**Subject: delivery robot for wards and operating suites**

Our hospitals move linen, sterile sets and supplies by trolley, and the porters are stretched. We want a self-driving delivery robot with an open cargo bay that nurses load from either long side. We expect to sell 150 a year.

It carries 200 kg on the bay's floor and 15 kg on a second level. Each level takes a 600 x 400 mm tote up to 320 mm high. The lower loading level is at most 350 mm above the floor. Staff choose the destination on a screen of at least 10 inches.

It may be 1,050 mm long, 600 mm wide and 1,500 mm high, and weigh 140 kg empty. It must turn on the spot in a 1,200 mm corridor, travel at 1 m/s or more and work seven hours on a charge. The routes have 1:12 ramps and door sills up to 10 mm, and floors are mopped while it runs.

It charges at our existing 24 V dock, which gives up to 15 A. The dock's three contacts press forward on the robot's rear at 55, 72 and 89 mm above the floor.

It shares corridors with patients, so it must meet ISO 3691-4. A person standing at any side, or seated ahead of it, must be able to stop it. People will lean on it. When it is switched off, staff must be able to push it away. It is wiped down with disinfectant daily, and a spill in the bay must not reach the electrics.

This is a mid-priced product: cost matters, but not above reliability. We assemble, wire and test in house. Our regular suppliers cover sheet metal, machining, welding, castings, extrusions, plastics forming and moulding, printing, coating and circuit boards.

## Design

## What the corridor and the load ask

The robot is taken as 120 kg. With 215 kg of cargo it weighs 335 kg, or 3,286 N. A 1:12 ramp pulls back with 3,286 x 0.083 = 273 N. On 150 mm tyres that is 273 x 0.075 / 2 = 10 N m per wheel, before rolling drag.

The ramp's foot also decides the running gear. A wheel between castors that touch 297 mm ahead and 378 mm behind must drop 297 x 378 / 675 / 12 = 13.9 mm there.

## Choices that shape the layout

| Choice | Alternative | Why the alternative loses |
|---|---|---|
| Drive wheels at mid-length, castors at the corners | Drive wheels 300 mm farther aft | The nose would sweep a circle of about 1,540 mm; this layout sweeps about 980 mm |
| Drive wheels on sprung rockers | Six wheels on a stiff frame | At a ramp's foot the drive wheels would hang 13.9 mm in the air |
| Right-angle gearboxes, motors lengthwise | Motors in line with the wheels | Each side has 141 mm to the middle and a motor is 134 mm long, which leaves 7 mm for gears |
| Twin-wheel castors | One wide, flat wheel each | A flat tread scrubs as it swivels; two crowned wheels roll round each other |
| 10 mm acrylic shelf | 6 mm | It would sag about 20 mm under a spread 15 kg, against 4 mm |

A column at the front carries screen, face camera and speakers. Behind it a welded tube frame leaves both long sides open. Battery and motors lie low, under the deck.

## Keeping grip without lifting the nose

Each rocker is a 25 mm steel plate with a drive wheel in front and a rear castor at its tail. Both turn on one cross shaft, 272 mm behind the drive axle. The body therefore stands on a long base, from the front castors to the shaft.

The shaft takes 0.535 of a centred load, and 28% of that reaches the tyres: 215 x 9.81 x 0.535 x 0.28 = 316 N. With about 570 N when empty (an estimate), the laden tyres carry about 886 N. The ramp then needs friction of 273 / 886 = 0.31, plus rolling drag.

A 230 N spring on each rocker adds to the tyre load. Stronger springs would give more grip but would lift the empty nose.

Short polyurethane buffers stop the rockers at about 3 degrees each way. The tyre is then about 16 mm off the castors' plane, against the 13.9 mm needed.

Springs alone would let the empty robot lean. A 16 mm square bar ties the rockers together: 80,000 x 0.141 x 16⁴ / 282 x π/180 gives 46 N m per degree.

## From motor to tyre

- **Torque:** 0.8 N m x 20 x 0.9 gives 14 N m at each wheel, against 10 N m for the ramp and about 2.5 N m for rolling drag at 2% of the weight. The gearbox allows 40 N m peak.
- **Speed:** 3,000 / 20 = 150 rpm, or 1.18 m/s.
- **Brakes:** 1.3 N m x 20 = 26 N m per wheel. Two wheels hold 693 N if the floor grips, against 273 N on the ramp.
- **Bearings:** two 6005 bearings have their middles 174 and 193 mm from the robot's middle. The tyre's middle is at 190 mm, between them, so the gearbox carries torque and hardly any wheel load.
- **Key:** at 40 N m the gearbox key sees 5,000 N / (23 x 2 mm) = 109 MPa.

## Carrying 200 kg past the electronics

The deck rests on two 40 mm square tubes. These stand on two cross sills, and the sills on four steel posts over the chassis beams. With the whole payload at mid-span, each rail sees 981 x 550 / 4 / 3,668 = 37 MPa, or 74 MPa if one rail takes it all; S235 yields at 235 MPa.

The electronics tray is clamped between posts and sills, so cargo only squeezes it there. Its hatch opens over battery and switchgear.

Lip seals close the deck's ends and foam its sides, so a spill runs off the open sides. The roof is sealed on three edges and drains over a rear drip lip.

## Stopping, releasing, charging

A safety scanner looks out through a slot round the nose, and a safety edge wraps the bumper. Two stop buttons are on the rear, one on the roof, and one on the right cheek at 980 mm for a person seated ahead. They drop the drive contactor and close the brakes. Behind, only sonars watch as it backs into the dock or swings its tail in a turn. The tail and its corners need a safety edge too, set where the dock can't press it, with reversing and turning slow enough to stop within the edge's give. Its place has to be worked out from the dock's outline, which is still to be measured.

A spring-return key feeds the brakes from the battery side of the main switch, so a switched-off robot can be pushed while the key is held.

The dock meets three copper strips, each 120 x 12 mm. The outer two stay dead until the middle one reports the dock.

## Pieces at 150 robots a year

This volume doesn't repay moulding tools for large covers.

| Pieces | Material | Process, and what it asks |
|---|---|---|
| Well, bridges, hangers, strap | Mild steel S235 | Laser-cut, folded where needed |
| Beams, sills, rails, frame posts | Mild steel S235 tube | Sawn, drilled in jigs, welded |
| Swing arms | Mild steel S235 | Laser-cut; both seats bored in one set-up; square hole broached |
| Shaft, axles, spacers, torsion bar | Steel C45 | Turned; the bar sawn |
| Hubs, bearing housings | Aluminium 6061-T6 | Turned |
| Tray, walls, ceiling, roof, yoke | Steel DC01 | Laser-cut, folded where needed, powder-coated |
| Deck | Aluminium 5052-H32, 3 mm | Laser-cut, folded, countersunk |
| Skirts, column shell, rear cover | ABS | Vacuum-formed, routed; 1.5° draft and rounded creases |
| Fascia | ABS | Cut flat, bent hot |
| Band, edging | Aluminium 6061-T4 bar | Bent |
| Pods | PA12 | Sintered |
| Camera hood, bow lenses | Resin | Printed |
| Shelf, ledges, flat lenses | Acrylic | Laser-cut or sawn |
| Spring seats, contact block | Acetal | Turned; milled |

The welded frame holds about 1 mm. Roof, ceiling and shelf therefore float in 7 mm holes, and the bay's walls in slots.

Bought parts include motors, gearboxes, castors, tyres, scanner, cameras, computer, switchgear and an 8.5 kg lithium pack. The pack holds 768 Wh, which lasts 7.7 hours at a mean 100 W.

## Cables and access

Main cables run in the tray, clear of the battery. Motor leads drop through bushes with a long free run that takes up the rockers' swing. Trunks rise in the column and behind the rear wall.

The chassis comes first, then front castors, shaft and bench-built drive modules. Battery, tray, frame, roof, column and rear cover follow. Base covers and deck go on last. Four screws free the deck, and the battery then comes out through the hatch once its strap and plugs are off. Scanner and nose camera draw out forwards once the nose cover is off.

## Check against the brief

| Target | Verdict |
|---|---|
| 200 kg and 15 kg | To be proof-loaded; by the sums above the rails see 37 MPa and the shelf sags 4 mm |
| Two totes, either side | Met: 646 mm between shelf ledges; 414 and 420 mm clear height |
| Loading level 350 mm | Met: 305 mm |
| Screen 10 inches | Met: 11 inches |
| 1,050 x 600 x 1,500 mm | Met: 912 x 546 x 1,344 mm over bumper, key, cheek stop and pods |
| 140 kg | 120 kg estimated; to be weighed |
| Turn in 1,200 mm | Room met: about 980 mm; laden turning to be tested |
| 1 m/s | Met: 1.18 m/s |
| Seven hours | 7.7 calculated with a new pack; to be tested. **Missed once the pack has aged** to 80%, at 6.1: a larger one has to be sized from the measured draw |
| 1:12 ramp | Torque and travel met; **missed wet and laden**, for lack of grip, so even braked it may slide. A smooth tread would slide sooner on the film that mopping leaves, so the tyres are siped; what that gains is to be tested. They still need more load from a shaft farther forward, passing under a raised battery; its place is to be worked out against tilting under rear loads and against the tyres' travel, which it shortens |
| 10 mm sills | **Missed with 200 kg on the front half**, which is expected to stall at a sharp 6 mm sill; otherwise to be tested. The front castors need larger wheels, sized by test, and more height and swivel room |
| Existing dock | Heights met; charging to be tested. The pack needs about 28 V to fill, so the dock's voltage is still to be asked; if it is lower, the robot needs a boost charger |
| ISO 3691-4 | **Not met yet in reverse, in turns or when braked on a wet ramp**; otherwise to be tested |
| Stops within reach | Met for a person standing: a stop lies within 260 mm of each side, 980 to 1,260 mm high. Not shown for one seated ahead: the cheek stop is 83 mm behind the bumper's front, to be tried from a wheelchair and moved forward if knees or feet keep it out of reach |
| People leaning | **Missed when empty**: estimated to overturn at 160 to 170 N sideways at the roof, which a leaning adult can exceed. It needs ballast in the well and a wider stance, to be worked out within 140 kg and 600 mm, then tested |
| Pushing when off | The key frees both brakes, with the hand charger if the pack is flat; the push needed is to be tested |
| Wiping and spills | To be tested, with the wards' own disinfectant: alcohol can craze the acrylic shelf and ABS covers, which would then need another plastic |
| Mid-priced | Not costed; to be worked out from suppliers' quotes before release |

These points limit use or stay open:

- Heavy loads go in the middle. With the load's centre more than about 220 mm behind that, a full-torque start can tilt the body onto its buffers, so the servo drivers must cap acceleration, at a value to be set by test before release. Whether staff can load this way is still to be asked.
- After docking, the robot drives ahead before it turns, because the tyres carry less just after reversing.
- A very hard blow under both laden tyres can still drive a gearbox against its beam. That needs a stiffer upper buffer or a relief in the beam, to be worked out before release.
- The tray's rear corners overhang the load path and may yield locally; the proof load must watch them, and if they yield the tray needs thicker sheet or backing plates there.
- The stop heads are unguarded, and the bonded cover blocks need a placing jig.

The model that follows has none of these six changes yet: more load on the tyres, larger front castors, ballast with a wider stance, the tail edge, a larger battery pack, and a stiffer upper buffer or a relief in the beam. I won't release it without them: three protect people, the larger castors keep it from stranding at a door, the larger pack keeps up the seven hours as it ages, and the last spares the gearboxes.

design.py (build123d, millimetres) builds the pieces and their assembly, and ends with product, the parts list, where each made piece names the folder of its shop programs. Its other words: bodies: what moves as one, the first standing still; joins: how the copies of a body hold; joints: a tree, each at 0 in the pose drawn; stops: copies that meet at the end of a range; couples: gears, screws, belts and cables; rolls: how it runs on the floor; springs: their two ends; cables: drawn only; order: each copy with the way it comes from, and how far; show: about six seconds of the product at work; along: threaded on before the wire is fixed; bends: pressed aside as the other moves; carries: the load of its use; yearly: how many are made in a year; spec: the ratings, loads, sizes and flows of such a product; drives: what moves each axis; tools: tool points with their payload; unit: two parts of one bought reducer or screw. Part 1 of 5:

FILE: design.py
"""Open-bay hospital delivery robot: a differential-drive base, a front column and a cargo frame.

It drives toward -x; its left side is -y. Covers and panels that exist once are drawn about the
robot's own origin, on the floor midway between the drive wheels.
"""
import functools
import math

from build123d import *


SIDES = (-1, 1)
UP, DOWN, FORE, AFT = (0, 0, 1), (0, 0, -1), (-1, 0, 0), (1, 0, 0)
LOW = (Align.CENTER, Align.CENTER, Align.MIN)
HIGH = (Align.CENTER, Align.CENTER, Align.MAX)
CLEAR = {3: 3.4, 4: 4.5, 5: 5.5, 6: 6.6, 8: 9}  # clearance holes, ISO 273 medium
PITCH = {3: 0.5, 4: 0.7, 5: 0.8, 6: 1, 8: 1.25}
SUNK = {3: 6.8, 4: 9, 6: 13.5}  # countersinks for ISO 10642
CLINCH = {4: (5.4, 7.9, 2), 5: (6.4, 8.7, 2), 6: (8.7, 11, 4)}  # self-clinching nuts: hole, body, height
NUT_HOLE, NUT_HEAD = 6, 7  # blind rivet nut M4, set flush in a countersink
FIT, FLOAT_HOLE, FLOAT_SLOT = 1.5, 7, 7.5  # the welded frame holds 1 mm: a panel's gap to it, and the holes and slots in which the panel floats
WASHER, SEAL_WASHER = (4.3, 12, 1.6), (4.3, 14, 2)  # bore, outside, thickness: DIN 7349, and one with a bonded EPDM face

# ---- Plan of base and body
HALF_L, HALF_W, CORNER = 425, 240, 32
WALL = 3  # formed covers
DRAFT = 1.5  # on the formed walls
SLOPE = math.tan(math.radians(DRAFT))
MITRE = math.tan(math.radians(22.5))
SEAM = 0.5  # between covers
EDGE_BREAK = 0.3  # on the laser-cut edges that a hand meets
BRIDGING = 0.7  # a formed sheet lies thicker in a hollow corner

# ---- Skirt
SKIRT_FOOT, SKIRT_WAIST, SKIRT_TOP = 32, 90, 218
SHOULDER_Z, NECK_Z = 160, 191
NOSE_SHOULDER_Z, NOSE_TOP = 145, 168
RAMP_X = -270
NOSE_R, TAIL_R, SKIRT_EDGE_R, RAMP_R, CREASE_R = 28, 44, 9, 7, 2  # a formed sheet takes no sharp creases
SLOT_INSET, SLOT_HALF, SLOT_STEP, SLOT_END, SLOT_R = 28, 200, -252, -182, 7
BROW_HALF, BROW_Z, BROW_TOP, BROW_DEPTH = 84, 159, 174, 44
EYE_Z, EYE_W, EYE_H, EYE_R = 141, 78, 26, 8  # window of the nose camera
EYE_SURROUND, EYE_SURROUND_DEPTH = (98, 38, 12), 1  # the rebate round it: width, height, corner
NOTCH_Z, NOTCH_X = 55, -316  # over the bumper
SONAR_Z, SONAR_PITCH, SONAR_D = 118, 26, 16
SONAR_XS, SONAR_Y = (-339, -115, 115, 339), 150
CHEVRON_XS, CHEVRON_Z, CHEVRON_PITCH, CHEVRON_COUNT = (-199, 199), 84, 33, 4
CHEVRON_H, CHEVRON_SWEEP, CHEVRON_W, CHEVRON_R = 36, 20, 17, 1.6
CUP_X, CUP_Z, CUP_D, CUP_L, CUP_BORE, CUP_FLOOR, CUP_Y, CUP_HOLE = 230, 48, 20, 14, 15, 4, 227, 7.5
CUP_FLANGE_D, CUP_FLANGE_T, CUP_FLANGE_TOP = 29, 2, 10.7  # it backs the skirt from inside
NECK_BLOCK, NECK_BLOCK_XS, NECK_BLOCK_Y, NECK_SCREW_Y, NECK_BLOCK_TAP = (40, 20), (-148, 325), 184, 193, 16  # they hold a skirt's top edge to the tray
SPLIT_X, LAP_Z, LAP_SIZE = 366, 80, (20, 40)  # the side covers meet nose and tail where the corners begin
SKIRT_BLOCK, SKIRT_BLOCK_X, SKIRT_BLOCK_SCREW_X, SKIRT_BLOCK_YS, SKIRT_BLOCK_TAP = 15, 370, 378, (182, 48), 11  # y in nose and tail
DOCK_Z, DOCK_W, DOCK_H = 72, 130, 54  # window of the charging strips

# ---- Column
COLUMN_FOOT, COLUMN_BACK = 268, -340
LEAN, KNEE_Z, BACK_KNEE_Z, KNEE_R = 18, 1020, 1035, 120
RAKE = math.tan(math.radians(LEAN))
CROWN_Z, CROWN_R, CROWN_FALL = 1221, 62, 8
CROWN_X = -HALF_L + (CROWN_Z - KNEE_Z) * RAKE + CROWN_R / math.cos(math.radians(LEAN))
CHEEK_R, CHEEK_EDGE_R = 25, 8  # the edge of the recess is rounded for forming
RECESS, FASCIA_T, FASCIA_GAP, LEDGE = 11, 3, 3, 14
FASCIA_HEAD, FASCIA_WAIST, FASCIA_FOOT = 179, 105, 146  # half widths
FLARE_Z, WAIST_Z, HEAD_Z, FASCIA_R = 346, 998, 1092, 70
FASCIA_X = -HALF_L + RECESS - FASCIA_T
OPENING_Z = (288, 1240)
GRILLE_X, GRILLE_Z, GRILLE_W, GRILLE_H = -365, 872, 32, 68
GRILLE_SLOT, GRILLE_PITCH, GRILLE_ANGLE, GRILLE_COUNT = 4, 9.5, 25, 7
SCREEN_V, SCREEN_W, SCREEN_H = 134, 242, 148  # the window, up the slope from the knee
BOW_Z, BOW_W, BOW_H, BOW_RISE, BOW_TIP_W, BOW_TIP_H, BOW_RIM = 962, 156, 72, 20, 34, 24, 2
STRIP_Z, STRIP_L, STRIP_FOOT_W, STRIP_TIP_W = 718, 294, 24, 10
FOOT_EYE_Z, FOOT_EYE_W, FOOT_EYE_H = 307, 12, 24
FACE_CAMERA_D, FACE_CAMERA_L, FACE_CABLE_D = 18, 16, 8
GLUE = 0.2  # play round a piece that is bonded into an opening
BOSS_D, BOSS_L, BOSS_PILOT = 9, 10, 2.4
SCREEN_EARS = [(u, v) for u in (-140, 140) for v in (-45, 45)]
BLOCK, BLOCK_ZS, BLOCK_TAP = 20, (400, 680, 960), 16

# ---- Yoke and pods
YOKE_FRONT, YOKE_BACK, YOKE_TOP, YOKE_HALF, YOKE_T = -298, -232, 1291, 165, 1.5
POD_FOOT, POD_CHIN, POD_TOP = 1200, 1232, 1344
POD_IN, POD_OUT, POD_TIP_OUT, POD_TIP_IN, POD_ROOT = 239, 268, 260, 238, 224
POD_TIP_FRONT, POD_TIP_BACK, POD_BEND_Z, POD_BLEND_R, POD_EDGE_R = -280, -251, 1296, 30, 5
POD_CAMERA_D, POD_CAMERA_X, POD_WALL = 22, -263, 2
POD_SEAM_INSET, POD_SEAM_W, POD_SEAM_DEPTH, POD_SEAM_R, POD_SEAM_ZS = 6, 1, 0.8, 4, (1238, 1335)  # the seam round the cover of its outer face
YOKE_SCREW_XS, YOKE_SCREW_YS, YOKE_BOSS_D, YOKE_BOSS_H, YOKE_PILOT, YOKE_RIB = (-285, -246), (140, 184), 9, 14, 3, 6
POD_CABLE_X, POD_CABLE_Y, POD_CABLE_D = -266, 184, 14


# ---- Body
TRAY_Z, TRAY_T, TRAY_INSET, TRAY_RETURN = 220, 2, 2, 9.5
TRAY_FLOOR = TRAY_Z + TRAY_T
HATCH_XS, HATCH_W = (20, 349), 196  # over the battery, its strap and all the switchgear
MOTOR_GROMMET, SENSOR_GROMMET, GROMMET_HOLE = (50, 182), (-141, -16), 30
BAND, BAND_R = 12, 30
BAND_T = 10  # the bent band keeps 2.5 from each end of the sills and from the rear posts
BAND_Z = COLUMN_FOOT - SEAM - BAND
DECK_T, DECK_HALF, DECK_SCREW_XS = 3, 239, (-256, 287)
COVE, COVE_PRESS, TAPE_W, TAPE_T, TAPE_GAP = 12, 0.5, 6, 3, 2  # a lip seals each end of the deck, and foam tape each side
PANEL_T = 1.2
REAR_X, REAR_SCREW_ZS = 357, (397, 770, 1143)
CEILING_Z, CEILING_HALF, CEILING_GAP, ROOF_Z, ROOF_T = 1170, 236, 2, 1220, 1.5
LIP_T, LIP_Z, LIP_W = 12, 1202, 20
EDGING_TOP, EDGING_BACK, EDGING_T, EDGING_R = 1250, 386, 10, 40
COVER_FRONT, COVER_R, COVER_BLOCK_W = 387, 10, 12
DRIP_L, DRIP_GAP, DRIP_TAPE, DRIP_TAPE_AT = 18, 4, (9, 6), 9  # the roof laps over the rear cover with a drip lip, and squeezes a foam tape on it by a third
COVER_TOP, DRIP_X = ROOF_Z - DRIP_GAP, HALF_L - CORNER + DRIP_GAP * MITRE
BEAD = 5  # sealant closes the roof's other three sides
SHELF_Z, SHELF_T, SHELF_HALF, SHELF_GAP = 735, 10, 238, 3
WALL_SEAM_ZS, WALL_SEAM_W, WALL_SEAM_DEPTH = [SHELF_Z + k * 215 for k in SIDES], 1.5, 0.3  # two lines across the rear wall
LEDGE_W, LEDGE_H, LEDGE_HALF, SHELF_SCREW_Y, SHELF_SCREW_IN = 25, 12, 226, 100, 3  # the shelf's screws stand off a ledge's middle, toward the bay
LEDGE_Z = SHELF_Z - LEDGE_H / 2
BAY_LAMP_Z, BAY_LAMP_L, BAY_LAMP_W, BAY_LAMP_WEB, LENS_T = 1048, 200, 44, 10, 2  # two windows with a web between them
BAY_LENS, BAY_LENS_T, BAY_LENS_SCREWS = (52, 204), 4, [(0, k * 92) for k in SIDES]
PANEL_HOLE, PANEL_KEY_W, PANEL_KEY_OVER = 22.3, 3.2, 24.1  # IEC 60947-5-1 control hole with its key recess
ROOF_STOP_X, CHEEK_STOP_X, CHEEK_STOP_Z = -185, -362, 980  # stop buttons on the roof, and on the right cheek in sight and reach of one who sits ahead
STOP_PLACES, RESET_AT, RELEASE_AT = [(-140, 1100), (140, 1100)], (70, 1100), (-70, 1100)  # (y, z) on the rear cover
SWITCH_AT, SOCKET_AT = (-90, 520), (90, 520)  # above the case of the dock
SWITCH_PLATE, SWITCH_BODY, SWITCH_HOLES, SWITCH_HOLE = (64, 64, 6), (62, 62, 52), (48, 48), 12  # the isolator is held by four screws

# ---- Upper frame of square tube
TUBE_WALL, TUBE_R, SILL, POST, RAIL_H = 2, 3, 40, 25, 50
SILL_XS, RAIL_Y, FRAME_Y = (-180, 370), 145, 215
FRAME_HALF = FRAME_Y + POST / 2
PANEL_HALF = FRAME_HALF - FIT
RAIL_Z, DECK_Z = TRAY_FLOOR + SILL, TRAY_FLOOR + 2 * SILL
POST_BACK = COLUMN_BACK - 2
POST_X, REAR_POST_X = POST_BACK - POST / 2, REAR_X + POST / 2
DECK_RAIL = (POST_BACK - POST, SILL_XS[1] + SILL / 2)
ROOF_RAIL = (YOKE_FRONT, REAR_X)
ROOF_MID = sum(ROOF_RAIL) / 2
ROOF_SCREW_XS, LIP_SCREW_XS = [ROOF_MID + k * 300 for k in SIDES], [ROOF_MID + k * 220 for k in (-1, 0, 1)]
WALL_LIP_MID = (COLUMN_FOOT + LIP_Z) / 2
WALL_LIP_ZS = [WALL_LIP_MID + k * 125 for k in (-3, -1, 1, 3)]
SLEEVE_D, SLEEVE_WALL, WELD_PLAY = 8, 1.5, 0.2  # sleeves through the posts carry the clamping force
SLEEVE_HOLE, SLEEVE_WELD = SLEEVE_D + WELD_PLAY, 11  # their welds lie in a countersink, and are dressed flush
TUBE_SINKS = {NUT_HOLE: NUT_HEAD, SLEEVE_HOLE: SLEEVE_WELD}
KEY_HOLE, BOLT_HOLE, LIP_TAP = 9, 16, 7.2  # ways in for a screw's head; thread depth in the lips
POST_KNEE_Z = BACK_KNEE_Z + POST / 2 * math.tan(math.radians(LEAN / 2))
HEAD_POST_L = (CEILING_Z - POST_KNEE_Z) / math.cos(math.radians(LEAN))

# ---- Chassis
CASTOR_H, CASTOR_D, CASTOR_W, CASTOR_TRAIL = 113, 75, 16, 28
CASTOR_TREAD_R = 20  # each castor has two crowned wheels, which roll round each other, so that the tyres' grip swivels it under full load
CASTOR_XS, CASTOR_YS = (325, 350), (158, 168)  # front and rear: as far out as bumper and skirt let them swivel
CASTOR_PLATE, CASTOR_HOLES = (95, 70, 3), (75, 50)
BRIDGE_T, BRIDGE_END, BRIDGE_HALF = 10, 385, 198
BRIDGE_TOP = CASTOR_H + BRIDGE_T
DIN_SCREW, UNDER_SCREW, STRAP_SCREW_XS = (296, 72), (368, 65), (34, 262)  # (x, y) on a bridge; x of the strap's screws
DUCTS, DUCT_D = [(-268, 62), (335, 0)], 20  # the cable hole in each bridge
WELL_END, WELL_Z, WELL_T, WELL_HALF, WELL_WAIST, WELL_ARCH = 250, 25, 3, 190, 124, -95
WELL_HOLES = (360, 210)  # by these the well is screwed down while its edges are broken
MOTOR_WAY_XS, MOTOR_WAY_W = (-205, 5), 72  # the motors dip through the well's floor
WELL_TOP, EAR_XS, EAR_TOP = CASTOR_H + BRIDGE_T / 2, (195, 243), 60
BEAM_Y, BEAM_W, BEAM_H, BEAM_HALF = 110, 40, 30, 390
BEAM_TOP = BRIDGE_TOP + BEAM_H
BODY_POST_D, BODY_POST_TAP = 25, 20
BATTERY_X, BATTERY_W, BATTERY_H, STRAP_W, STRAP_T, STRAP_PLAY = (52, 234), 174, 150, 25, 2, 1
PAD_L, PAD_T, PAD_GAP, PAD_INSET = 25, 5, 3.5, 20  # the strap squeezes two foam pads by 30%
BATTERY_Z = WELL_Z + WELL_T
LINER_T, LINER_RISE, LINER_INSET, LINER_BACK, LINER_SCREW_XS = 1.5, 10, 26, -215, (-350, -245)
SCANNER_X, SCANNER_D, SCANNER_SCREW_Y, BRACKET_T = -348, 54, 20, 3
CAMERA_BACK, CAMERA_SCREW_Y, CAMERA_PLUG_Y, CAMERA_PLUG_D, CABLE_HOLE = -BRIDGE_END - BRACKET_T, 22.5, -38, 14, 7
SENSOR_POST, SENSOR_POST_L, SENSOR_POST_Y = 12, 26, 80  # the sensors' bracket is screwed to two posts from the front, and draws out behind the nose cover
BRACKET_HALF, BRACKET_TOP, WING_HALF, WING_Z = 60, 156, 88, 132
BUMPER_Z, BUMPER_H, BUMPER_T, BUMPER_X, BUMPER_Y, BUMPER_R, BUMPER_END = 41, 24, 12, -425, 235, 49, -325  # the rail's middle line
BUMPER_SCREW_Y, HANGER_T, HANGER_HALF, EDGE_DEPTH, EDGE_H = 95, 5, 110, 14, 22
CONTACT_X, CONTACT_BLOCK, CONTACT_STRIP, CONTACT_PITCH = 403, (17, 156, 60), (6, 120, 12), 17
CONTACT_SCREW_Y, BLOCK_SCREW_Y, TERMINAL_HOLE = 35, 70, 13.5
PILLAR_L, PILLAR_STUD, PILLAR_HOLE = 25, 5, 9  # a brass pillar seats on the back of each strip, and carries its lug clear of the hanger
RING_D, RING_T, RING_REACH, RING_BARREL = 8, 0.8, 18, 6  # insulated ring lug DIN 46237 4-2.5

# ---- Drive module; y is measured outward from the robot's middle
# Each swing arm is a rocker with the drive wheel at its front end and a rear castor at its tail; the front castors are fixed.
# The rockers turn close ahead of their castors, so that the body stands on nearly the deck's whole length, and a spring on each adds to its tyre's load.
# All six wheels stay on the floor at a ramp or a sill. A torsion bar ties the rockers together, so that the springs can't lean the empty robot over.
AXLE_Z, WHEEL_Y, TYRE_W, TYRE_BORE = 75, 190, 40, 126
RIM_Y, RIM_D, RIM_LIP_D, RIM_LIP_W = WHEEL_Y - TYRE_W / 2, TYRE_BORE - 0.15, 129, 3  # the tyre is bonded on against the lip
HUB_END, HUB_BOSS_D, HUB_GUSSET = 227.5, 50, 3
PIVOT_X, PIVOT_D, PIVOT_R = 272, 20, 20  # at the axle's height
BUSH_D, BUSH_L, BUSH_FLANGE_D, BUSH_FLANGE_T, BUSH_OVER = 23, 11.5, 30, 1.5, 0.05  # ISO 3547
SHIM_D, SHIM_T, END_PLAY = 28, 2, 0.3  # DIN 988
ARM_Y, ARM_T, ARM_HALF, ARM_BELLY_X = 141, 25, 33, 70
RISER_XS, TAIL_H, TAIL_END, SEAT_SCREW_XS = (258, 274), 21, 385, [CASTOR_XS[1] + k * 20 for k in SIDES]
ARM_MID, ARM_OUT = ARM_Y + ARM_T / 2, ARM_Y + ARM_T
LUG_T = 15  # one shaft through two lugs carries both rockers, so that their overhung loads balance in it and twist no beam
CROSS_D, CROSS_HALF, CROSS_FLAT_W, CROSS_FLAT_R, SET_SCREW_L = 25, 175, 8, 11, 10  # bright bar h9 in H7 holes, with a flat for each lug's set screw
TORSION_AT, TORSION_BAR, TORSION_PLAY, TORSION_WALL = (262, 44), 16, 0.1, 8  # (x, z); square bright bar, 46 N m a degree
DIMPLE_D, DIMPLE_DEPTH, SET_SCREW_TIP = 6.5, 4, 4  # to the drill's point
SPRING_X, SPRING_D, SPRING_WIRE, SPRING_COILS, SPRING_FREE = 82, 30, 3.2, 7, 77  # 7.9 N/mm, 230 N as fitted
SPRING_SEAT_T, SPRING_GUIDE_D, SPRING_GUIDE_L, PEG_D, PEG_L, PEG_OVER = 3, 22, 7.5, 8, 8, 0.08
STRIKER_D, STRIKER_L = 17, 30  # the seat's post, which reaches up inside the spring toward the upper buffer
PLATE_T, PLATE_HALF, PLATE_Y, SPRING_HOLE, CAP_SCREW_X = 6, 36, (96, 178), 33, 25  # two long screws draw the cap down on its plate, and so load the spring
DROP_X, DROP_W, DROP_T, DROP_ZS = 148, 50, 5, (59, 147)  # the hanger of the lower buffer: its seat and its top
BUFFER_D, BUFFER_H, ROCK = 20, 10, 3  # the arm squeezes a short, hard buffer and stops at 3 degrees each way: the tyre is then 16 above or below the castors' plane
FLANGE, PILOT_D, FLANGE_PCD, MOTOR_SHAFT = 60, 50, 70, 14  # the 60 mm servo flange
ELBOW, MOTOR_X, RATIO, OUTPUT_D = 90, -58, 20, 16
BEARING_BORE, BEARING_D, BEARING_W, BEARING_Y, SPACER_L = 25, 47, 12, 168, 7  # 6005-2RS
BEARING_YS = (BEARING_Y, BEARING_Y + BEARING_W + SPACER_L)
CLIP_Y = BEARING_YS[1] + BEARING_W
HUB_Y = CLIP_Y + SPACER_L
HOUSING_D, HOUSING_FLANGE, HOUSING_T, HOUSING_LIP, SPIGOT_L = 58, 84, 8, 40, 4
CLIP_GROOVE, CLIP_SLOT, PIVOT_GROOVE, PIVOT_SLOT = 49.5, 1.85, 19, 1.3  # DIN 472 and DIN 471
AXLE_Y, AXLE_END, COLLAR_D, SOCKET_L, SOCKET_PILOT, HUB_BORE, DISH_D = 146, 227, 32, 36, 15.7, 20, 110
HUB_KEY, SHAFT_KEY, KEY_DEPTH, HUB_KEYWAY, SHAFT_KEYWAY = (6, 20), (5, 28), 3.5, 12.8, 10.3  # DIN 6885
RELIEF_D, RELIEF_W = 21.5, 5  # the tool that cuts the blind keyway runs out in this groove
CAP_D, CAP_T, AXLE_TAP = 34, 6, 14
RUN, TIGHT, EDGE = 0.02, 0.01, 0.5  # off a sliding shaft, on a bearing seat, a lead-in

# ---- Electrics in the tray: the middle (x, y) of each unit, and its screws about that
# No screw, terminal or fuse lies under a deck rail.
COMPUTER_AT, COMPUTER_HOLES = (-272, 0), (90, 186)
DRIVER_ATS, DRIVER_HOLES = [(170, k * 185) for k in SIDES], (140, 28)
CONVERTER_AT, CONVERTER_HOLES = (-70, 185), (94, 28)
CONTROLLER_AT, CONTROLLER_SIZE = (-75, -80), (110, 80)
POWER_AT, POWER_SIZE, POWER_PROPS = (-68, 48), (140, 80), [(-24.5, -35), (2, 35)]  # two more screws bear the push on the terminals
BOARD_T, BOARD_EDGE, BOARD_HOLE, STANDOFF_L, STANDOFF_D = 1.6, 5, 3.2, 10, 4.2
LAMP_W, LAMP_OVER, BOW_BOARD = 18, 7, (164, 56)
# The plugs of the boards, about the middle of each
POWER_PLUGS = {"safety": (-52, -32), "controller": (-36, -32), "dock": (-6, -32), "battery": (20, -32), "socket": (41, -32), "converter": (-30, 32), "feed": (-12, 32), "release": (22, 32)}
CONTROLLER_PLUGS = {"battery": (-32, 30), "power": (-12, 30), "sonars": (8, 30), "bay": (28, 30), "drivers": (45, 0), "bow": (-45, 7), "strip": (-45, -5), "foot": (-45, -19)}
STRIP_PLUG, BAY_PLUG, BOW_PLUG, LAMP_PITCH = (0, -120), (0, -72), (-18, -18), 24


def on(point, axis, across=None):
    """A place whose z points along axis."""
    return Location(Plane(point, x_dir=across, z_dir=axis))


def plan(inset):
    """The robot's eight-sided plan, inset from its outside."""
    a, b, c = HALF_L - inset, HALF_W - inset, CORNER - inset * (2 - math.sqrt(2))
    return [(a, b - c), (a - c, b), (c - a, b), (-a, b - c), (-a, c - b), (c - a, -b), (a - c, -b), (a, c - b)]


def outline(points, radii=0):
    """A polygon with rounded corners: one radius for all, or one for each."""
    radii = radii if isinstance(radii, (list, tuple)) else [radii] * len(points)
    with BuildSketch() as shape:
        Polygon(*points, align=None)
        for point, radius in zip(points, radii):
            if radius:
                fillet(shape.vertices().sort_by_distance((*point, 0))[0], radius)
    face = shape.face()
    return face if face.normal_at().Z > 0 else -face


def both_sides(half):
    """Closes the points of one side, (across, along), with their mirror image."""
    return [*half, *[(-u, v) for u, v in reversed(half)]]


def between(x, y, z):
    """A block between two values on each axis."""
    return Solid.make_box(x[1] - x[0], y[1] - y[0], z[1] - z[0], Plane((x[0], y[0], z[0])))


def grid(size, centre=(0, 0)):
    """The four corners of a rectangle."""
    return [(centre[0] + i * size[0] / 2, centre[1] + j * size[1] / 2) for i in SIDES for j in SIDES]


def board_holes(size, centre=(0, 0)):
    return grid([v - 2 * BOARD_EDGE for v in size], centre)


FLANGE_HOLES, POWER_HOLES = grid([FLANGE_PCD / math.sqrt(2)] * 2), [*board_holes(POWER_SIZE), *POWER_PROPS]


def folded(points, thickness, radius):
    """The section of a sheet whose middle runs through points, bent to an inside radius."""
    points = [Vector(p) for p in points]
    ways = [(b - a).normalized() for a, b in zip(points, points[1:])]
    left, right = [], []
    for point, a, b in zip(points, [ways[0], *ways], [*ways, ways[-1]]):
        shift = Vector(-a.Y - b.Y, a.X + b.X) * (thickness / 2 / (1 + a.dot(b)))
        turn = a.cross(b).Z
        radii = (0, 0) if abs(turn) < 1e-6 else (radius, radius + thickness) if turn > 0 else (radius + thickness, radius)
        left.append((point + shift, radii[0]))
        right.append((point - shift, radii[1]))
    corners = right + left[::-1]
    return outline([(p.X, p.Y) for p, _ in corners], [r for _, r in corners])


def bent_strip(points, thickness, radius, half):
    """A bent sheet from its middle line in x and z, half to each side."""
    with BuildPart() as sheet:
        with BuildSketch(Plane.XZ):
            add(folded(points, thickness, radius))
        extrude(amount=half, both=True)
    return sheet.part


def channel(points, thickness, radius, start, end):
    """A bent sheet from its middle line in y and z, from one x to another."""
    with BuildPart() as sheet:
        with BuildSketch(Plane.YZ.offset(start)):
            add(folded(points, thickness, radius))
        extrude(amount=end - start)
    return sheet.part


def turned(profile):
    """A solid about z from (diameter, z) points."""
    with BuildPart() as solid:
        with BuildSketch(Plane.XZ):
            Polygon(*[(d / 2, z) for d, z in profile], align=None)
        revolve(axis=Axis.Z)
    return solid.part


def ring(bore, outside, length, edge=0):
    """A sleeve that stands on z = 0, its edges broken."""
    with BuildPart() as sleeve:
        Cylinder(outside / 2, length, align=LOW)
        Hole(bore / 2)
        if edge:
            chamfer(sleeve.edges().filter_by(GeomType.CIRCLE), edge)
    return sleeve.part


def bores(holes):
    """What holes take away; each is (mouth, way, diameter, depth)."""
    return [Solid.make_cylinder(d / 2, depth, Plane(at, z_dir=way)) for at, way, d, depth in holes]


def drilled(d, depth):
    """What a twist drill takes away along z, to its point."""
    return turned([(0, 0), (d, 0), (d, depth - 0.3 * d), (0, depth)])


def blind(at, way, size, depth):
    """A blind tapped hole: the thread, and the tap drill's hole and point beyond it."""
    core, deep = size - PITCH[size], depth + 2 * PITCH[size]
    return on(at, way) * turned([(0, 0), (size, 0), (size, depth), (core, depth), (core, deep), (0, deep + 0.3 * core)])


def tube(width, height, start, end, holes=()):
    """Square or oblong tube along z, with its holes; those for rivet nuts and sleeves are countersunk."""
    with BuildPart() as bar:
        with BuildSketch(Plane.XY.offset(start)):
            RectangleRounded(width, height, TUBE_R)
            RectangleRounded(width - 2 * TUBE_WALL, height - 2 * TUBE_WALL, TUBE_R - TUBE_WALL, mode=Mode.SUBTRACT)
        extrude(amount=end - start)
        if holes:
            add(bores(holes), mode=Mode.SUBTRACT)
        for at, way, d, _ in holes:
            if sink := TUBE_SINKS.get(d):
                add(on(at, way) * turned([(0, 0), (sink, 0), (d, (sink - d) / 2), (0, (sink - d) / 2)]), mode=Mode.SUBTRACT)
    return bar.part


# ======== Skirt
def skirt_inset(z):
    return (z - SKIRT_WAIST) * SLOPE


def tiers(rows, corner, depth):
    """Frustums of the skirt's plan, one on the other, with their creases rounded; rows are (z, inset), corner the radius at the nose."""
    with BuildPart() as stack:
        for (z0, i0), (z1, i1) in zip(rows, rows[1:]):
            with BuildSketch(Plane.XY.offset(z0)):
                add(outline(plan(i0), [(corner if x < 0 else TAIL_R) - i0 for x, _ in plan(0)]))
            extrude(amount=z1 - z0, taper=math.degrees(math.atan((i1 - i0) / (z1 - z0))))
        for (z, _), sign in zip(rows[1:3], (-1, 1 if len(rows) > 3 else -1)):
            fillet(stack.edges().filter_by_position(Axis.Z, z - 0.01, z + 0.01), SKIRT_EDGE_R + sign * depth)
    return stack.part


@functools.cache
def skirt_body(depth):
    """The skirt as a solid, depth under its outside, running on past both trim lines."""
    foot, top, drop = SKIRT_FOOT - 12, SKIRT_TOP + 12, depth * MITRE
    wall = lambda z: (z, skirt_inset(z) + depth)
    bevel = lambda z0, z: (z, skirt_inset(z0) + z - z0 + depth * math.sqrt(2))
    neck = bevel(SHOULDER_Z, NECK_Z - drop)
    ramp = RAMP_X + depth * math.sqrt(2) - NOSE_SHOULDER_Z
    half = BROW_HALF - depth * math.sqrt(2)
    with BuildPart() as brow:  # the raised surround of the nose camera
        add(tiers([wall(foot), wall(BROW_Z - drop), bevel(BROW_Z, BROW_TOP - depth)], TAIL_R, depth))
        with BuildSketch(Plane.YZ.offset(-HALF_L - 5)):
            Polygon(*both_sides([(half + 20, NOSE_SHOULDER_Z - 20), (half - 40, NOSE_SHOULDER_Z + 40)]), align=None)
        extrude(amount=BROW_DEPTH + 5 - depth, mode=Mode.INTERSECT)
        flanks = brow.faces().filter_by(lambda f: abs(f.normal_at().Y) > 0.5)
        fillet([e for f in flanks for e in f.edges() if e.center().Z > NOSE_SHOULDER_Z - 19 and e.center().X < BROW_DEPTH - HALF_L - WALL - 1], RAMP_R - depth)
    with BuildPart() as body:
        add(tiers([wall(foot), wall(SHOULDER_Z - drop), neck, (top, neck[1] + (top - neck[0]) * SLOPE)], TAIL_R, depth))
        with BuildSketch(Plane.XZ):
            Polygon((-500, 0), (ramp, 0), (ramp + 240, 240), (-500, 240), align=None)
        extrude(amount=HALF_W + 10, both=True, mode=Mode.SUBTRACT)
        slope = max(body.faces(), key=lambda f: f.normal_at().dot(Vector(-1, 0, 1)))
        fillet(slope.edges().filter_by(lambda e: abs(e.center().Y) > 1), RAMP_R - depth)
        for rise in (tiers([wall(foot), wall(NOSE_SHOULDER_Z - drop), bevel(NOSE_SHOULDER_Z, NOSE_TOP - depth)], NOSE_R, depth), brow.part):
            add(rise)
            if not depth:  # the sheet bridges the creases
                fillet(body.edges(Select.NEW).filter_by(lambda e: abs(e.center().Y) > 1 and NOSE_SHOULDER_Z < e.center().Z < NOSE_TOP - 1), CREASE_R)
    return body.part


def slot_outline():
    """The opening in the skirt's top through which the scanner looks."""
    (x0, y0), (x1, y1) = plan(SLOT_INSET)[3], plan(SLOT_INSET)[2]
    half = [(y0, x0), (y1, x1), (y1, SLOT_STEP - 16), (SLOT_HALF, SLOT_STEP), (SLOT_HALF, SLOT_END)]
    radii = [SLOT_R, SLOT_R, 0, 0, 0]
    return outline([(x, y) for y, x in both_sides(half)], radii + radii[::-1])


def chevrons():
    """The arrows in a side of the skirt, in x and z."""
    reach, h = ((CHEVRON_COUNT - 1) * CHEVRON_PITCH + CHEVRON_SWEEP + CHEVRON_W) / 2, CHEVRON_H / 2
    points = [(0, 0), (CHEVRON_SWEEP, -h), (CHEVRON_SWEEP + CHEVRON_W, -h), (CHEVRON_W, 0), (CHEVRON_SWEEP + CHEVRON_W, h), (CHEVRON_SWEEP, h)]
    arrow = outline(points, CHEVRON_R)
    return [Pos(x - reach + k * CHEVRON_PITCH, CHEVRON_Z) * arrow for x in CHEVRON_XS for k in range(CHEVRON_COUNT)]


SONAR_EYES = [k * SONAR_PITCH / 2 for k in SIDES]
EYE_FACE = Plane((skirt_inset(EYE_Z) - HALF_L, 0, EYE_Z), x_dir=(0, -1, 0), z_dir=(-1, 0, SLOPE))


def notch(front):
    """The room for the bumper, in x and z, from an x in front."""
    low = SKIRT_FOOT - 10
    return outline([(front, low), (NOTCH_X + NOTCH_Z - low, low), (NOTCH_X, NOTCH_Z), (front, NOTCH_Z)], [0, 0, CHEVRON_R, 0])


@functools.cache
def whole_skirt():
    """The four covers of the base as one ring."""
    with BuildPart() as skirt:
        add(skirt_body(0))
        add(skirt_body(WALL), mode=Mode.SUBTRACT)
        add(between((-500, 500), (-300, 300), (SKIRT_FOOT, SKIRT_TOP)), mode=Mode.INTERSECT)
        with BuildSketch(Plane.XY.offset(SHOULDER_Z)):
            add(slot_outline())
        extrude(amount=SKIRT_TOP, mode=Mode.SUBTRACT)
        with BuildSketch(Plane.XZ):  # through both sides
            add(notch(-500))
            add(chevrons())
            with Locations([(x + u, SONAR_Z) for x in SONAR_XS for u in SONAR_EYES]):
                Circle((SONAR_D + GLUE) / 2)
            with Locations([(k * CUP_X, CUP_Z) for k in SIDES]):
                Circle((CUP_D + GLUE) / 2)
        extrude(amount=HALF_W + 10, both=True, mode=Mode.SUBTRACT)
        with BuildSketch(Plane.YZ.offset(10 - HALF_L)):  # through the nose
            with Locations((0, EYE_Z)):
                RectangleRounded(EYE_W, EYE_H, EYE_R)
            with Locations([(k * SONAR_Y + u, SONAR_Z) for k in SIDES for u in SONAR_EYES]):
                Circle((SONAR_D + GLUE) / 2)
        extrude(amount=-20, mode=Mode.SUBTRACT)
        with BuildSketch(EYE_FACE):
            RectangleRounded(*EYE_SURROUND)
        extrude(amount=EYE_SURROUND_DEPTH, both=True, mode=Mode.SUBTRACT)
        with BuildSketch(Plane.YZ.offset(HALF_L - 10)):  # through the tail
            with Locations((0, DOCK_Z)):
                RectangleRounded(DOCK_W, DOCK_H, EYE_R)
            with Locations([(k * SONAR_Y + u, SONAR_Z) for k in SIDES for u in SONAR_EYES]):
                Circle((SONAR_D + GLUE) / 2)
        extrude(amount=20, mode=Mode.SUBTRACT)
    return skirt.part


def skirt_cover(x, y):
    with BuildPart() as cover:
        add(whole_skirt())
        add(between(x, y, (0, TRAY_Z)), mode=Mode.INTERSECT)
    return cover.part


def make_nose_cover():
    return skirt_cover((-500, -SPLIT_X - SEAM), (-300, 300))


def make_tail_cover():
    return skirt_cover((SPLIT_X + SEAM, 500), (-300, 300))


def make_left_skirt():
    return skirt_cover((-SPLIT_X, SPLIT_X), (-300, 0))


def make_right_skirt():
    return skirt_cover((-SPLIT_X, SPLIT_X), (0, 300))


def make_skirt_lap():
    """Bonded inside the ends of nose and tail, it backs the end of a side cover."""
    with BuildPart() as lap:
        with BuildSketch():
            RectangleRounded(*LAP_SIZE, 2)
        extrude(amount=WALL)
    return lap.part


SKIRT_BLOCK_Z = BRIDGE_TOP + SKIRT_BLOCK / 2
SKIRT_BLOCK_L = HALF_L - WALL - skirt_inset(SKIRT_BLOCK_Z) - SKIRT_BLOCK_X
SKIRT_BLOCK_THREAD = ((SKIRT_BLOCK_SCREW_X - SKIRT_BLOCK_X, 0, -SKIRT_BLOCK / 2), UP, 4, SKIRT_BLOCK_TAP)


def drafted_block(length, width, height, tap):
    """A tapped block along x whose far end lies on a formed wall."""
    half = height / 2
    with BuildPart() as block:
        with BuildSketch(Plane.XZ):
            Polygon((0, -half), (length + half * SLOPE, -half), (length - half * SLOPE, half), (0, half), align=None)
        extrude(amount=width / 2, both=True)
        add(blind(*tap), mode=Mode.SUBTRACT)
    return block.part


def make_skirt_block():
    """Bonded inside nose or tail, it lies on a bridge and is screwed from below."""
    return drafted_block(SKIRT_BLOCK_L, SKIRT_BLOCK, SKIRT_BLOCK, SKIRT_BLOCK_THREAD)


NECK_BLOCK_Z = TRAY_Z - NECK_BLOCK[1] / 2
NECK_BLOCK_L = HALF_W - WALL - skirt_inset(SHOULDER_Z) - (NECK_Z - SHOULDER_Z) - (NECK_BLOCK_Z - NECK_Z + WALL * MITRE) * SLOPE - NECK_BLOCK_Y
NECK_BLOCK_THREAD = ((NECK_SCREW_Y - NECK_BLOCK_Y, 0, NECK_BLOCK[1] / 2), DOWN, 4, NECK_BLOCK_TAP)


def make_neck_block():
    """Bonded inside the top of a side skirt, it lies under the tray and is screwed from above."""
    return drafted_block(NECK_BLOCK_L, *NECK_BLOCK, NECK_BLOCK_THREAD)


def make_chevron_lens():
    """The blue ground of four recessed arrows; they are trim, and aren't lit."""
    with BuildPart() as lens:
        with BuildSketch():
            RectangleRounded(CHEVRON_COUNT * CHEVRON_PITCH + 14, CHEVRON_H + 6, 3)
        extrude(amount=LENS_T)
    return lens.part


def make_skirt_cup():
    under = CUP_FLANGE_TOP - CUP_FLANGE_T
    flange = [(CUP_D, under), (CUP_FLANGE_D, under), (CUP_FLANGE_D, CUP_FLANGE_TOP), (CUP_D, CUP_FLANGE_TOP)]
    return turned([(CUP_HOLE, 0), (CUP_D - 1, 0), (CUP_D, EDGE), *flange, (CUP_D, CUP_L), (CUP_BORE, CUP_L), (CUP_BORE, CUP_FLOOR), (CUP_HOLE, CUP_FLOOR)])


def make_slot_liner():
    z, half = BEAM_TOP + LINER_RISE + LINER_T / 2, SLOT_HALF - 1
    (x0, y0), (x1, y1) = plan(LINER_INSET)[3], plan(LINER_INSET)[2]
    with BuildPart() as liner:
        add(bent_strip([(x0, z), (LINER_BACK, z), (LINER_BACK, SKIRT_TOP)], LINER_T, LINER_T, y1))
        with BuildSketch():
            add(outline([(x, y) for y, x in both_sides([(y0, x0), (y1, x1), (y1, SLOT_STEP), (half, SLOT_STEP + 16), (half, SLOT_END)])], 3))
            with Locations((SCANNER_X - SCANNER_D, 0)):  # open to the front, where the scanner slides out
                SlotCenterToCenter(2 * SCANNER_D, SCANNER_D + 2, mode=Mode.SUBTRACT)
            with Locations([(x, k * BEAM_Y) for x in LINER_SCREW_XS for k in SIDES]):
                Circle(CLEAR[4] / 2, mode=Mode.SUBTRACT)
        extrude(amount=TRAY_Z, mode=Mode.INTERSECT)
    return liner.part


BUMPER_PATH = [(x, y, BUMPER_Z) for y, x in both_sides([(BUMPER_Y, BUMPER_END), (BUMPER_Y, BUMPER_X)])]


def swept(points, radius, section):
    """A bar bent through points; the section's x points to the outside of the bends."""
    a, b, c = (Vector(p) for p in points[:3])
    way = (b - a).normalized()
    with BuildPart() as bar:
        with BuildLine() as path:
            FilletPolyline(*points, radius=radius)
        with BuildSketch(Plane(a, x_dir=way * (c - b).dot(way) - (c - b), z_dir=way)):
            add(section)
        sweep(path=path.line)
    return bar.part


def flat_bar(width, height):
    return outline([(u * width / 2, v * height / 2) for u, v in ((-1, -1), (1, -1), (1, 1), (-1, 1))])


BUMPER_HOLES = [((BUMPER_X + BUMPER_T / 2, y, BUMPER_Z), FORE, d, BUMPER_T) for y, d in ((-BUMPER_SCREW_Y, 6), (0, CABLE_HOLE), (BUMPER_SCREW_Y, 6))]


def make_bumper_rail():
    with BuildPart() as rail:
        add(swept(BUMPER_PATH, BUMPER_R, flat_bar(BUMPER_T, BUMPER_H)))
        add(bores(BUMPER_HOLES), mode=Mode.SUBTRACT)
    return rail.part


def make_safety_edge():
    back, h = BUMPER_T / 2, EDGE_H / 2
    section = outline([(back, -h), (back + EDGE_DEPTH, -h), (back + EDGE_DEPTH, h), (back, h)], [0, 10, 10, 0])
    return swept(BUMPER_PATH, BUMPER_R, section)


# ======== Column
def column_profile(depth, over=0):
    """The column from the side, depth behind the front of its cheeks; over lengthens its foot and its crown."""
    turn = math.radians(90 - CROWN_FALL - LEAN) / 2
    reach, way = (CROWN_R - depth) / math.cos(turn), math.radians(LEAN) + turn
    crown = (CROWN_X - reach * math.cos(way), CROWN_Z + reach * math.sin(way))
    knee = (depth - HALF_L, KNEE_Z - depth * math.tan(math.radians(LEAN / 2)))
    foot, back = COLUMN_FOOT - 20 - over, YOKE_FRONT + 35 + over
    end = (back, crown[1] + (back - crown[0]) * math.tan(math.radians(CROWN_FALL)))
    return outline([(knee[0], foot), (back, foot - 8), end, crown, knee], [0, 0, 0, CROWN_R - depth, KNEE_R - depth])


def fascia_outline(grow):
    """The recess for the fascia from the front, grown all round."""
    flare = (FASCIA_FOOT - FASCIA_WAIST) / (FLARE_Z - COLUMN_FOOT)
    half = [(FASCIA_FOOT + 50 * flare, COLUMN_FOOT - 50), (FASCIA_WAIST, FLARE_Z), (FASCIA_WAIST, WAIST_Z), (FASCIA_HEAD, HEAD_Z), (FASCIA_HEAD, POD_TOP)]
    radii = [0, FASCIA_R, FASCIA_R, FASCIA_R, 0]
    with BuildSketch() as shape:
        add(outline(both_sides(half), radii + radii[::-1]))
        if grow:
            offset(amount=grow, kind=Kind.INTERSECTION)
    return shape.sketch


def cheek_y(x, depth=0):
    return HALF_W - depth + (x - COLUMN_BACK) * SLOPE


@functools.cache
def column_body(depth):
    """The column as a solid, depth under its outside, running on past its trim lines."""
    flat, half = HALF_W - CORNER - depth * MITRE, HALF_W + 6
    start, floor = -HALF_L - 10, column_profile(RECESS + depth, 30)
    mouth = fascia_outline(depth + (10 + RECESS) * SLOPE).face()
    on_wall = lambda p: abs(mouth.outer_wire().distance_to((p.Y, p.Z)) - (p.X - start) * SLOPE) < 0.02
    over_floor = lambda p: floor.outer_wire().distance_to((p.X, p.Z))
    middles = lambda part: [(e, e.position_at(0.5)) for e in part.edges()]
    with BuildPart() as recess:
        with BuildSketch(Plane.YZ.offset(start)):
            add(mouth)
        extrude(amount=YOKE_FRONT + 45 - start, taper=DRAFT)
        split(bisect_by=Plane.XY.offset(COLUMN_FOOT - 35))
        with BuildSketch(Plane.XZ):
            add(floor)
        extrude(amount=half, both=True, mode=Mode.SUBTRACT)
        fillet([e for e, p in middles(recess) if on_wall(p) and over_floor(p) < 0.01], FASCIA_GAP + depth * BRIDGING)
    with BuildPart() as body:
        with BuildSketch(Plane.XZ):
            add(column_profile(depth))
        extrude(amount=half, both=True)
        front = lambda e: e.center().Z > COLUMN_FOOT and e.center().X < YOKE_FRONT + 30 and abs(e.tangent_at().Y) < 0.5
        chamfer(body.edges().filter_by(front), half - flat)
        with BuildSketch():
            Polygon(*[(x, y) for y, x in both_sides([(cheek_y(x, depth), x) for x in (-HALF_L - 10, YOKE_BACK)])], align=None)
        extrude(amount=POD_TOP, dir=UP, mode=Mode.INTERSECT)
        fillet(body.edges().filter_by(front), CHEEK_R - depth)
        add(recess.part, mode=Mode.SUBTRACT)
        fillet([e for e, p in middles(body) if on_wall(p) and over_floor(p) > RECESS - 1], CHEEK_EDGE_R - depth)
    return body.part


def column_back(z):
    """x of the column's rear edge."""
    return COLUMN_BACK + max(z - BACK_KNEE_Z, 0) * RAKE

def column_opening():
    """What is cut from the floor of the recess, leaving a ledge for the fascia; in y and z."""
    waist, head = FASCIA_WAIST - LEDGE, FASCIA_HEAD - LEDGE
    half = [(waist, OPENING_Z[0]), (waist, WAIST_Z + 4), (head, HEAD_Z + 4), (head, OPENING_Z[1])]
    radii = [10, FASCIA_R, FASCIA_R - LEDGE, 10]
    return outline(both_sides(half), radii + radii[::-1])


def grille_slots():
    """Middle (x, z) and length of each slanted slot of a speaker's oval grille."""
    rises = [(k - (GRILLE_COUNT - 1) / 2) * GRILLE_PITCH for k in range(GRILLE_COUNT)]
    return [((GRILLE_X, GRILLE_Z + v), round(GRILLE_W * math.sqrt(1 - (2 * v / GRILLE_H) ** 2))) for v in rises]


def key_recess():
    with BuildSketch() as recess:
        RectangleRounded(PANEL_KEY_W, PANEL_KEY_OVER - PANEL_HOLE / 2 + 1.5, 1.55, align=(Align.CENTER, Align.MIN))  # it ends in the cutter's radius
    return recess.sketch


def control_hole():
    """The hole of a 22 mm control; its lug stands in the recess at +y, so that it can't turn."""
    with BuildSketch() as hole:
        Circle(PANEL_HOLE / 2)
        add(key_recess())
    return hole.sketch


CHEEK_STOP = Plane((CHEEK_STOP_X, cheek_y(CHEEK_STOP_X), CHEEK_STOP_Z), x_dir=(-1, -SLOPE, 0), z_dir=(-SLOPE, 1, 0))


def make_column_shell():
    notch, hole = POD_FOOT - 1, control_hole()
    trim = [(-500, COLUMN_FOOT), (COLUMN_BACK, COLUMN_FOOT), (COLUMN_BACK, BACK_KNEE_Z), (column_back(notch), notch), (YOKE_FRONT - SEAM, notch), (YOKE_FRONT - SEAM, POD_TOP), (-500, POD_TOP)]
    with BuildPart() as shell:
        add(column_body(0))
        add(column_body(WALL), mode=Mode.SUBTRACT)
        with BuildSketch(Plane.XZ):
            Polygon(*trim, align=None)
            for middle, length in grille_slots():
                with Locations(middle):
                    SlotOverall(length, GRILLE_SLOT, rotation=GRILLE_ANGLE, mode=Mode.SUBTRACT)
        extrude(amount=HALF_W + 10, both=True, mode=Mode.INTERSECT)
        with BuildSketch(Plane.YZ):
            add(column_opening())
        extrude(amount=-HALF_L, mode=Mode.SUBTRACT)
        with BuildSketch(CHEEK_STOP):
            add(hole)
        extrude(amount=2 * WALL, both=True, mode=Mode.SUBTRACT)
    return shell.part


def head_plane(depth):
    """The sloping front of the head, depth behind the cheeks: x across, y up the slope from the knee."""
    lean = math.radians(LEAN)
    return Plane((-HALF_L, 0, KNEE_Z), x_dir=(0, -1, 0), z_dir=(-math.cos(lean), 0, math.sin(lean))).offset(-depth)


def fascia_plane(z, depth=0):
    """The upright front of the fascia at height z: x across, y up."""
    return Plane((FASCIA_X + depth, 0, z), x_dir=(0, -1, 0), z_dir=FORE)


def bow_wing(side, grow=0):
    """One lamp of the bow tie from the front."""
    a, b = (BOW_TIP_W / 2 - grow, BOW_TIP_H / 2 + grow), (BOW_W / 2 + grow, BOW_H / 2 + grow)
    return [(side * a[0], -a[1]), (side * b[0], -b[1]), (side * b[0], b[1]), (side * a[0], a[1])]


def strip_outline(inset=0):
    """The light strip from the front; it widens toward its foot."""
    foot, tip, half = STRIP_FOOT_W / 2 - inset, STRIP_TIP_W / 2 - inset, STRIP_L / 2 - inset
    return outline(both_sides([(foot, -half), (tip, half)]), [foot - 1, tip - 0.5, tip - 0.5, foot - 1])


def make_fascia():
    head, waist = FASCIA_HEAD - FASCIA_GAP, FASCIA_WAIST - FASCIA_GAP
    up_slope = lambda z: (z - KNEE_Z) / math.cos(math.radians(LEAN)) + 4
    with BuildPart() as fascia:
        with BuildSketch(Plane.XZ):
            add(column_profile(RECESS - FASCIA_T))
            add(column_profile(RECESS), mode=Mode.SUBTRACT)
        extrude(amount=head, both=True)
        with BuildSketch():  # the recess narrows toward the crown with its draft
            Polygon(*[(x, y) for y, x in both_sides([(head - (x + HALF_L - RECESS) * SLOPE, x) for x in (-HALF_L, YOKE_BACK)])], align=None)
        extrude(amount=POD_TOP, dir=UP, mode=Mode.INTERSECT)
        add(between((-500, YOKE_FRONT - SEAM), (-300, 300), (COLUMN_FOOT, POD_TOP)), mode=Mode.INTERSECT)
        end = fascia.vertices().group_by(Axis.X)[-1].sort_by(Axis.Z)[0]
        split(bisect_by=Plane(Vector(end) - (0.1, 0, 0), z_dir=(1, 0, math.tan(math.radians(CROWN_FALL)))), keep=Keep.BOTTOM)
        with BuildSketch(fascia_plane(0)):  # beside the foot and the stem
            with Locations((0, STRIP_Z / 2)):
                Rectangle(2 * HALF_W, STRIP_Z)
            add(fascia_outline(-FASCIA_GAP), mode=Mode.SUBTRACT)
        extrude(amount=5, both=True, mode=Mode.SUBTRACT)
        shoulder = head - (HEAD_Z - KNEE_Z) * RAKE * SLOPE
        neck = [(waist, -400), (waist, up_slope(WAIST_Z)), (shoulder, up_slope(HEAD_Z)), (shoulder, SCREEN_V)]
        radii = [0, FASCIA_R + FASCIA_GAP, FASCIA_R - FASCIA_GAP, 0]
        with BuildSketch(head_plane(0)):  # beside the neck
            with Locations((0, SCREEN_V)):
                Rectangle(2 * HALF_W, SCREEN_V + KNEE_Z - STRIP_Z, align=(Align.CENTER, Align.MAX))
            add(outline(both_sides(neck), radii + radii[::-1]), mode=Mode.SUBTRACT)
            with Locations((0, SCREEN_V)):
                RectangleRounded(SCREEN_W, SCREEN_H, 4)
        extrude(amount=-130, mode=Mode.SUBTRACT)
        with BuildSketch(fascia_plane(0)):
            with Locations((0, STRIP_Z)):
                add(strip_outline())
            with Locations((0, FOOT_EYE_Z)):
                SlotOverall(FOOT_EYE_H, FOOT_EYE_W, rotation=90)
            with Locations((0, BOW_Z)):
                Circle(FACE_CABLE_D / 2)
                for side in SIDES:
                    add(outline([(side * u, v) for u, v in ((26, -8), (68, -22), (68, 22), (26, 8))], 3))
        extrude(amount=-FASCIA_T, mode=Mode.SUBTRACT)
    return fascia.part


def bow_body():
    """The low pyramid of the bow tie, on z = 0."""
    with BuildPart() as bow:
        Box(BOW_W, BOW_H, BOW_RIM, align=LOW)
        with BuildSketch(Plane.XY.offset(BOW_RIM)):
            Rectangle(BOW_W, BOW_H)
        with BuildSketch(Plane.XY.offset(BOW_RISE)):
            Rectangle(BOW_TIP_W, BOW_TIP_H)
        loft(ruled=True)
    return bow.part


def make_bow_lens():
    with BuildPart() as lens:
        add(bow_body())
        with BuildSketch():
            add(outline(bow_wing(1, -0.15), 2))
        extrude(amount=BOW_RISE, mode=Mode.INTERSECT)
    return lens.part


def make_camera_hood():
    with BuildPart() as hood:
        add(bow_body())
        with BuildSketch():
            for side in SIDES:
                add(outline(bow_wing(side, 0.15)))
            with Locations([(side * (BOW_W / 2 - 3), 0) for side in SIDES]):
                Rectangle(10, 2 * BOW_H)
            Circle(FACE_CAMERA_D / 2 + GLUE)
        extrude(amount=BOW_RISE, mode=Mode.SUBTRACT)
    return hood.part


def make_light_guide():
    with BuildPart() as guide:
        with BuildSketch():
            add(strip_outline(GLUE))
        extrude(amount=FASCIA_T + 1)
    return guide.part


def make_bay_lens():
    """It lies behind both windows of the rear wall, and is screwed through their web."""
    with BuildPart() as lens:
        with BuildSketch():
            RectangleRounded(*BAY_LENS, 4)
            with Locations(BAY_LENS_SCREWS):
                Circle(3 / 2, mode=Mode.SUBTRACT)
        extrude(amount=BAY_LENS_T)
    return lens.part


def make_boss():
    return ring(BOSS_PILOT, BOSS_D, BOSS_L)


SHELL_BLOCK_L = POST_BACK - POST + HALF_L - WALL
COVER_BLOCK_L = HALF_L + HALF_W - CORNER - WALL * math.sqrt(2) - FRAME_Y - REAR_X - POST


def make_shell_block():
    with BuildPart() as block:
        Box(BLOCK, BLOCK, SHELL_BLOCK_L, align=LOW)
        add(blind((0, 0, 0), UP, 4, BLOCK_TAP), mode=Mode.SUBTRACT)
    return block.part


# ======== Yoke
ROOF_TOP = ROOF_Z + ROOF_T


def yoke_profile(depth=0):
    """A pod from the side."""
    front, back = YOKE_FRONT + depth, YOKE_BACK - depth
    points = [(front, POD_FOOT - 10), (back, POD_FOOT - 10), (back, ROOF_TOP), (POD_TIP_BACK - depth - 2, POD_TOP + 12), (POD_TIP_FRONT + depth + 4, POD_TOP + 12), (front, POD_BEND_Z)]
    return outline(points, [0, 0, 60, 0, 0, 60])


POD_FACE = (Vector(POD_CAMERA_X, POD_IN + 4, POD_FOOT), Vector(POD_CAMERA_X, POD_OUT, POD_CHIN))
POD_EYE, POD_LOOK = (POD_FACE[0] + POD_FACE[1]) / 2, (POD_FACE[1] - POD_FACE[0]).cross(Vector(AFT)).normalized()


def yoke_bosses(y):
    """Two screw bosses that stand on the roof, tied to the pod's front and back walls."""
    with BuildPart() as bosses:
        with BuildSketch(Plane.XY.offset(ROOF_TOP)):
            with Locations([(x, y) for x in YOKE_SCREW_XS]):
                Circle(YOKE_BOSS_D / 2)
                Circle(YOKE_PILOT / 2, mode=Mode.SUBTRACT)
            for x, wall in zip(YOKE_SCREW_XS, (YOKE_FRONT + 1, YOKE_BACK - 2.5)):
                with Locations(((x + wall) / 2 + math.copysign(1.5, wall - x), y)):
                    Rectangle(abs(wall - x) - 3, YOKE_RIB)
        extrude(amount=YOKE_BOSS_H)
    return bosses.part


def pod_seam():
    """The groove round the cover of a pod's outer face."""
    (low, high), depth = POD_SEAM_ZS, POD_SEAM_DEPTH
    with BuildPart() as seam:
        for inset, mode in ((0, Mode.ADD), (POD_SEAM_W, Mode.SUBTRACT)):
            with BuildSketch(Plane.XZ) as cover:
                add(yoke_profile(POD_SEAM_INSET + inset))
                with Locations((POD_CAMERA_X, (low + high) / 2)):
                    Rectangle(HALF_W, high - low - 2 * inset, mode=Mode.INTERSECT)
                rows = cover.vertices().group_by(Axis.Y)
                fillet(rows[0] + rows[-1], POD_SEAM_R - inset)
            extrude(amount=-HALF_L, mode=mode)
        with BuildSketch(Plane.YZ):
            add(outline([(POD_OUT - depth, POD_CHIN), (POD_OUT + depth, POD_CHIN), (POD_TIP_OUT + depth, POD_TOP), (POD_TIP_OUT - depth, POD_TOP)]))
        extrude(amount=-HALF_L, mode=Mode.INTERSECT)
    return seam.part


@functools.cache
def make_right_pod():
    points = [(YOKE_HALF, ROOF_TOP), (POD_IN, ROOF_TOP), (POD_IN, POD_FOOT), (POD_IN + 4, POD_FOOT), (POD_OUT, POD_CHIN), (POD_TIP_OUT, POD_TOP), (POD_TIP_IN, POD_TOP), (POD_ROOT, YOKE_TOP), (YOKE_HALF, YOKE_TOP)]
    w = POD_WALL
    room = [(YOKE_HALF + w, POD_FOOT), (POD_IN - w, POD_FOOT), (POD_IN - w, ROOF_TOP + w), (POD_IN + 10, ROOF_TOP + w),
            (POD_OUT - 4, POD_CHIN + 6), (POD_TIP_OUT - 4, POD_TOP - 5), (POD_TIP_IN + 3, POD_TOP - 5), (POD_ROOT + 3, YOKE_TOP - w - 0.5), (YOKE_HALF + w, YOKE_TOP - w - 0.5)]
    with BuildPart() as hollow:
        with BuildSketch(Plane.YZ):
            add(outline(room))
        extrude(amount=-HALF_L)
        with BuildSketch(Plane.XZ):
            add(yoke_profile(w + 0.5))
        extrude(amount=-HALF_L, mode=Mode.INTERSECT)
    with BuildPart() as pod:
        with BuildSketch(Plane.YZ):
            add(outline(points, [0, 0, 0, 0, 8, 8, 8, POD_BLEND_R, 0]))
        extrude(amount=-HALF_L)
        with BuildSketch(Plane.XZ):
            add(yoke_profile())
        extrude(amount=-HALF_L, mode=Mode.INTERSECT)
        outer = lambda e: abs(e.tangent_at().X) < 0.6 and e.center().Y > YOKE_HALF + 1 and (e.center().Z > ROOF_TOP + 1 or e.center().Y > POD_IN + 4)
        fillet(pod.edges().filter_by(outer), POD_EDGE_R)
        add(hollow.part, mode=Mode.SUBTRACT)
        add(pod_seam(), mode=Mode.SUBTRACT)
        add(bores([(POD_EYE, -POD_LOOK, POD_CAMERA_D + 2 * GLUE, 32)]), mode=Mode.SUBTRACT)
        add(yoke_bosses(YOKE_SCREW_YS[1]))
    return pod.part


def make_left_pod():
    with BuildPart() as pod:
        add(make_right_pod())
        mirror(about=Plane.XZ, mode=Mode.REPLACE)
    return pod.part


YOKE_LEAN = (YOKE_BACK - POD_TIP_BACK + 2) / (POD_TOP + 12 - ROOF_TOP)
YOKE_BLOCK_L = YOKE_BACK - YOKE_FRONT - 2 * YOKE_T - YOKE_LEAN * BLOCK / 2 - GLUE / 2
YOKE_BLOCK_HOLES = [((x - YOKE_FRONT - YOKE_T, 0, -BLOCK / 2), UP, YOKE_PILOT, BLOCK) for x in YOKE_SCREW_XS]


def make_yoke():
    h = YOKE_T / 2
    front, back, foot, top = YOKE_FRONT + h, YOKE_BACK - h, ROOF_TOP + GLUE, YOKE_TOP - h
    return bent_strip([(front, foot), (front, top), (back - (top - ROOF_TOP) * YOKE_LEAN, top), (back, foot)], YOKE_T, POD_EDGE_R - YOKE_T, YOKE_HALF - SEAM / 2)


def make_yoke_block():
    half, lean = BLOCK / 2, YOKE_LEAN * BLOCK / 2
    with BuildPart() as block:
        with BuildSketch(Plane.XZ):
            Polygon((0, -half), (YOKE_BLOCK_L + lean, -half), (YOKE_BLOCK_L - lean, half), (0, half), align=None)
        extrude(amount=half, both=True)
        add(bores(YOKE_BLOCK_HOLES), mode=Mode.SUBTRACT)
    return block.part


# ======== Body panels
TRAY_UNITS = [*grid(COMPUTER_HOLES, COMPUTER_AT), *grid(CONVERTER_HOLES, CONVERTER_AT), *[p for at in DRIVER_ATS for p in grid(DRIVER_HOLES, at)]]
TRAY_STANDOFFS = [*board_holes(CONTROLLER_SIZE, CONTROLLER_AT), *[(POWER_AT[0] - u, POWER_AT[1] - v) for u, v in POWER_HOLES]]
BODY_POSTS = [(x, k * BEAM_Y) for x in SILL_XS for k in SIDES]
GROMMETS = [*[(MOTOR_GROMMET[0], k * MOTOR_GROMMET[1]) for k in SIDES], SENSOR_GROMMET]
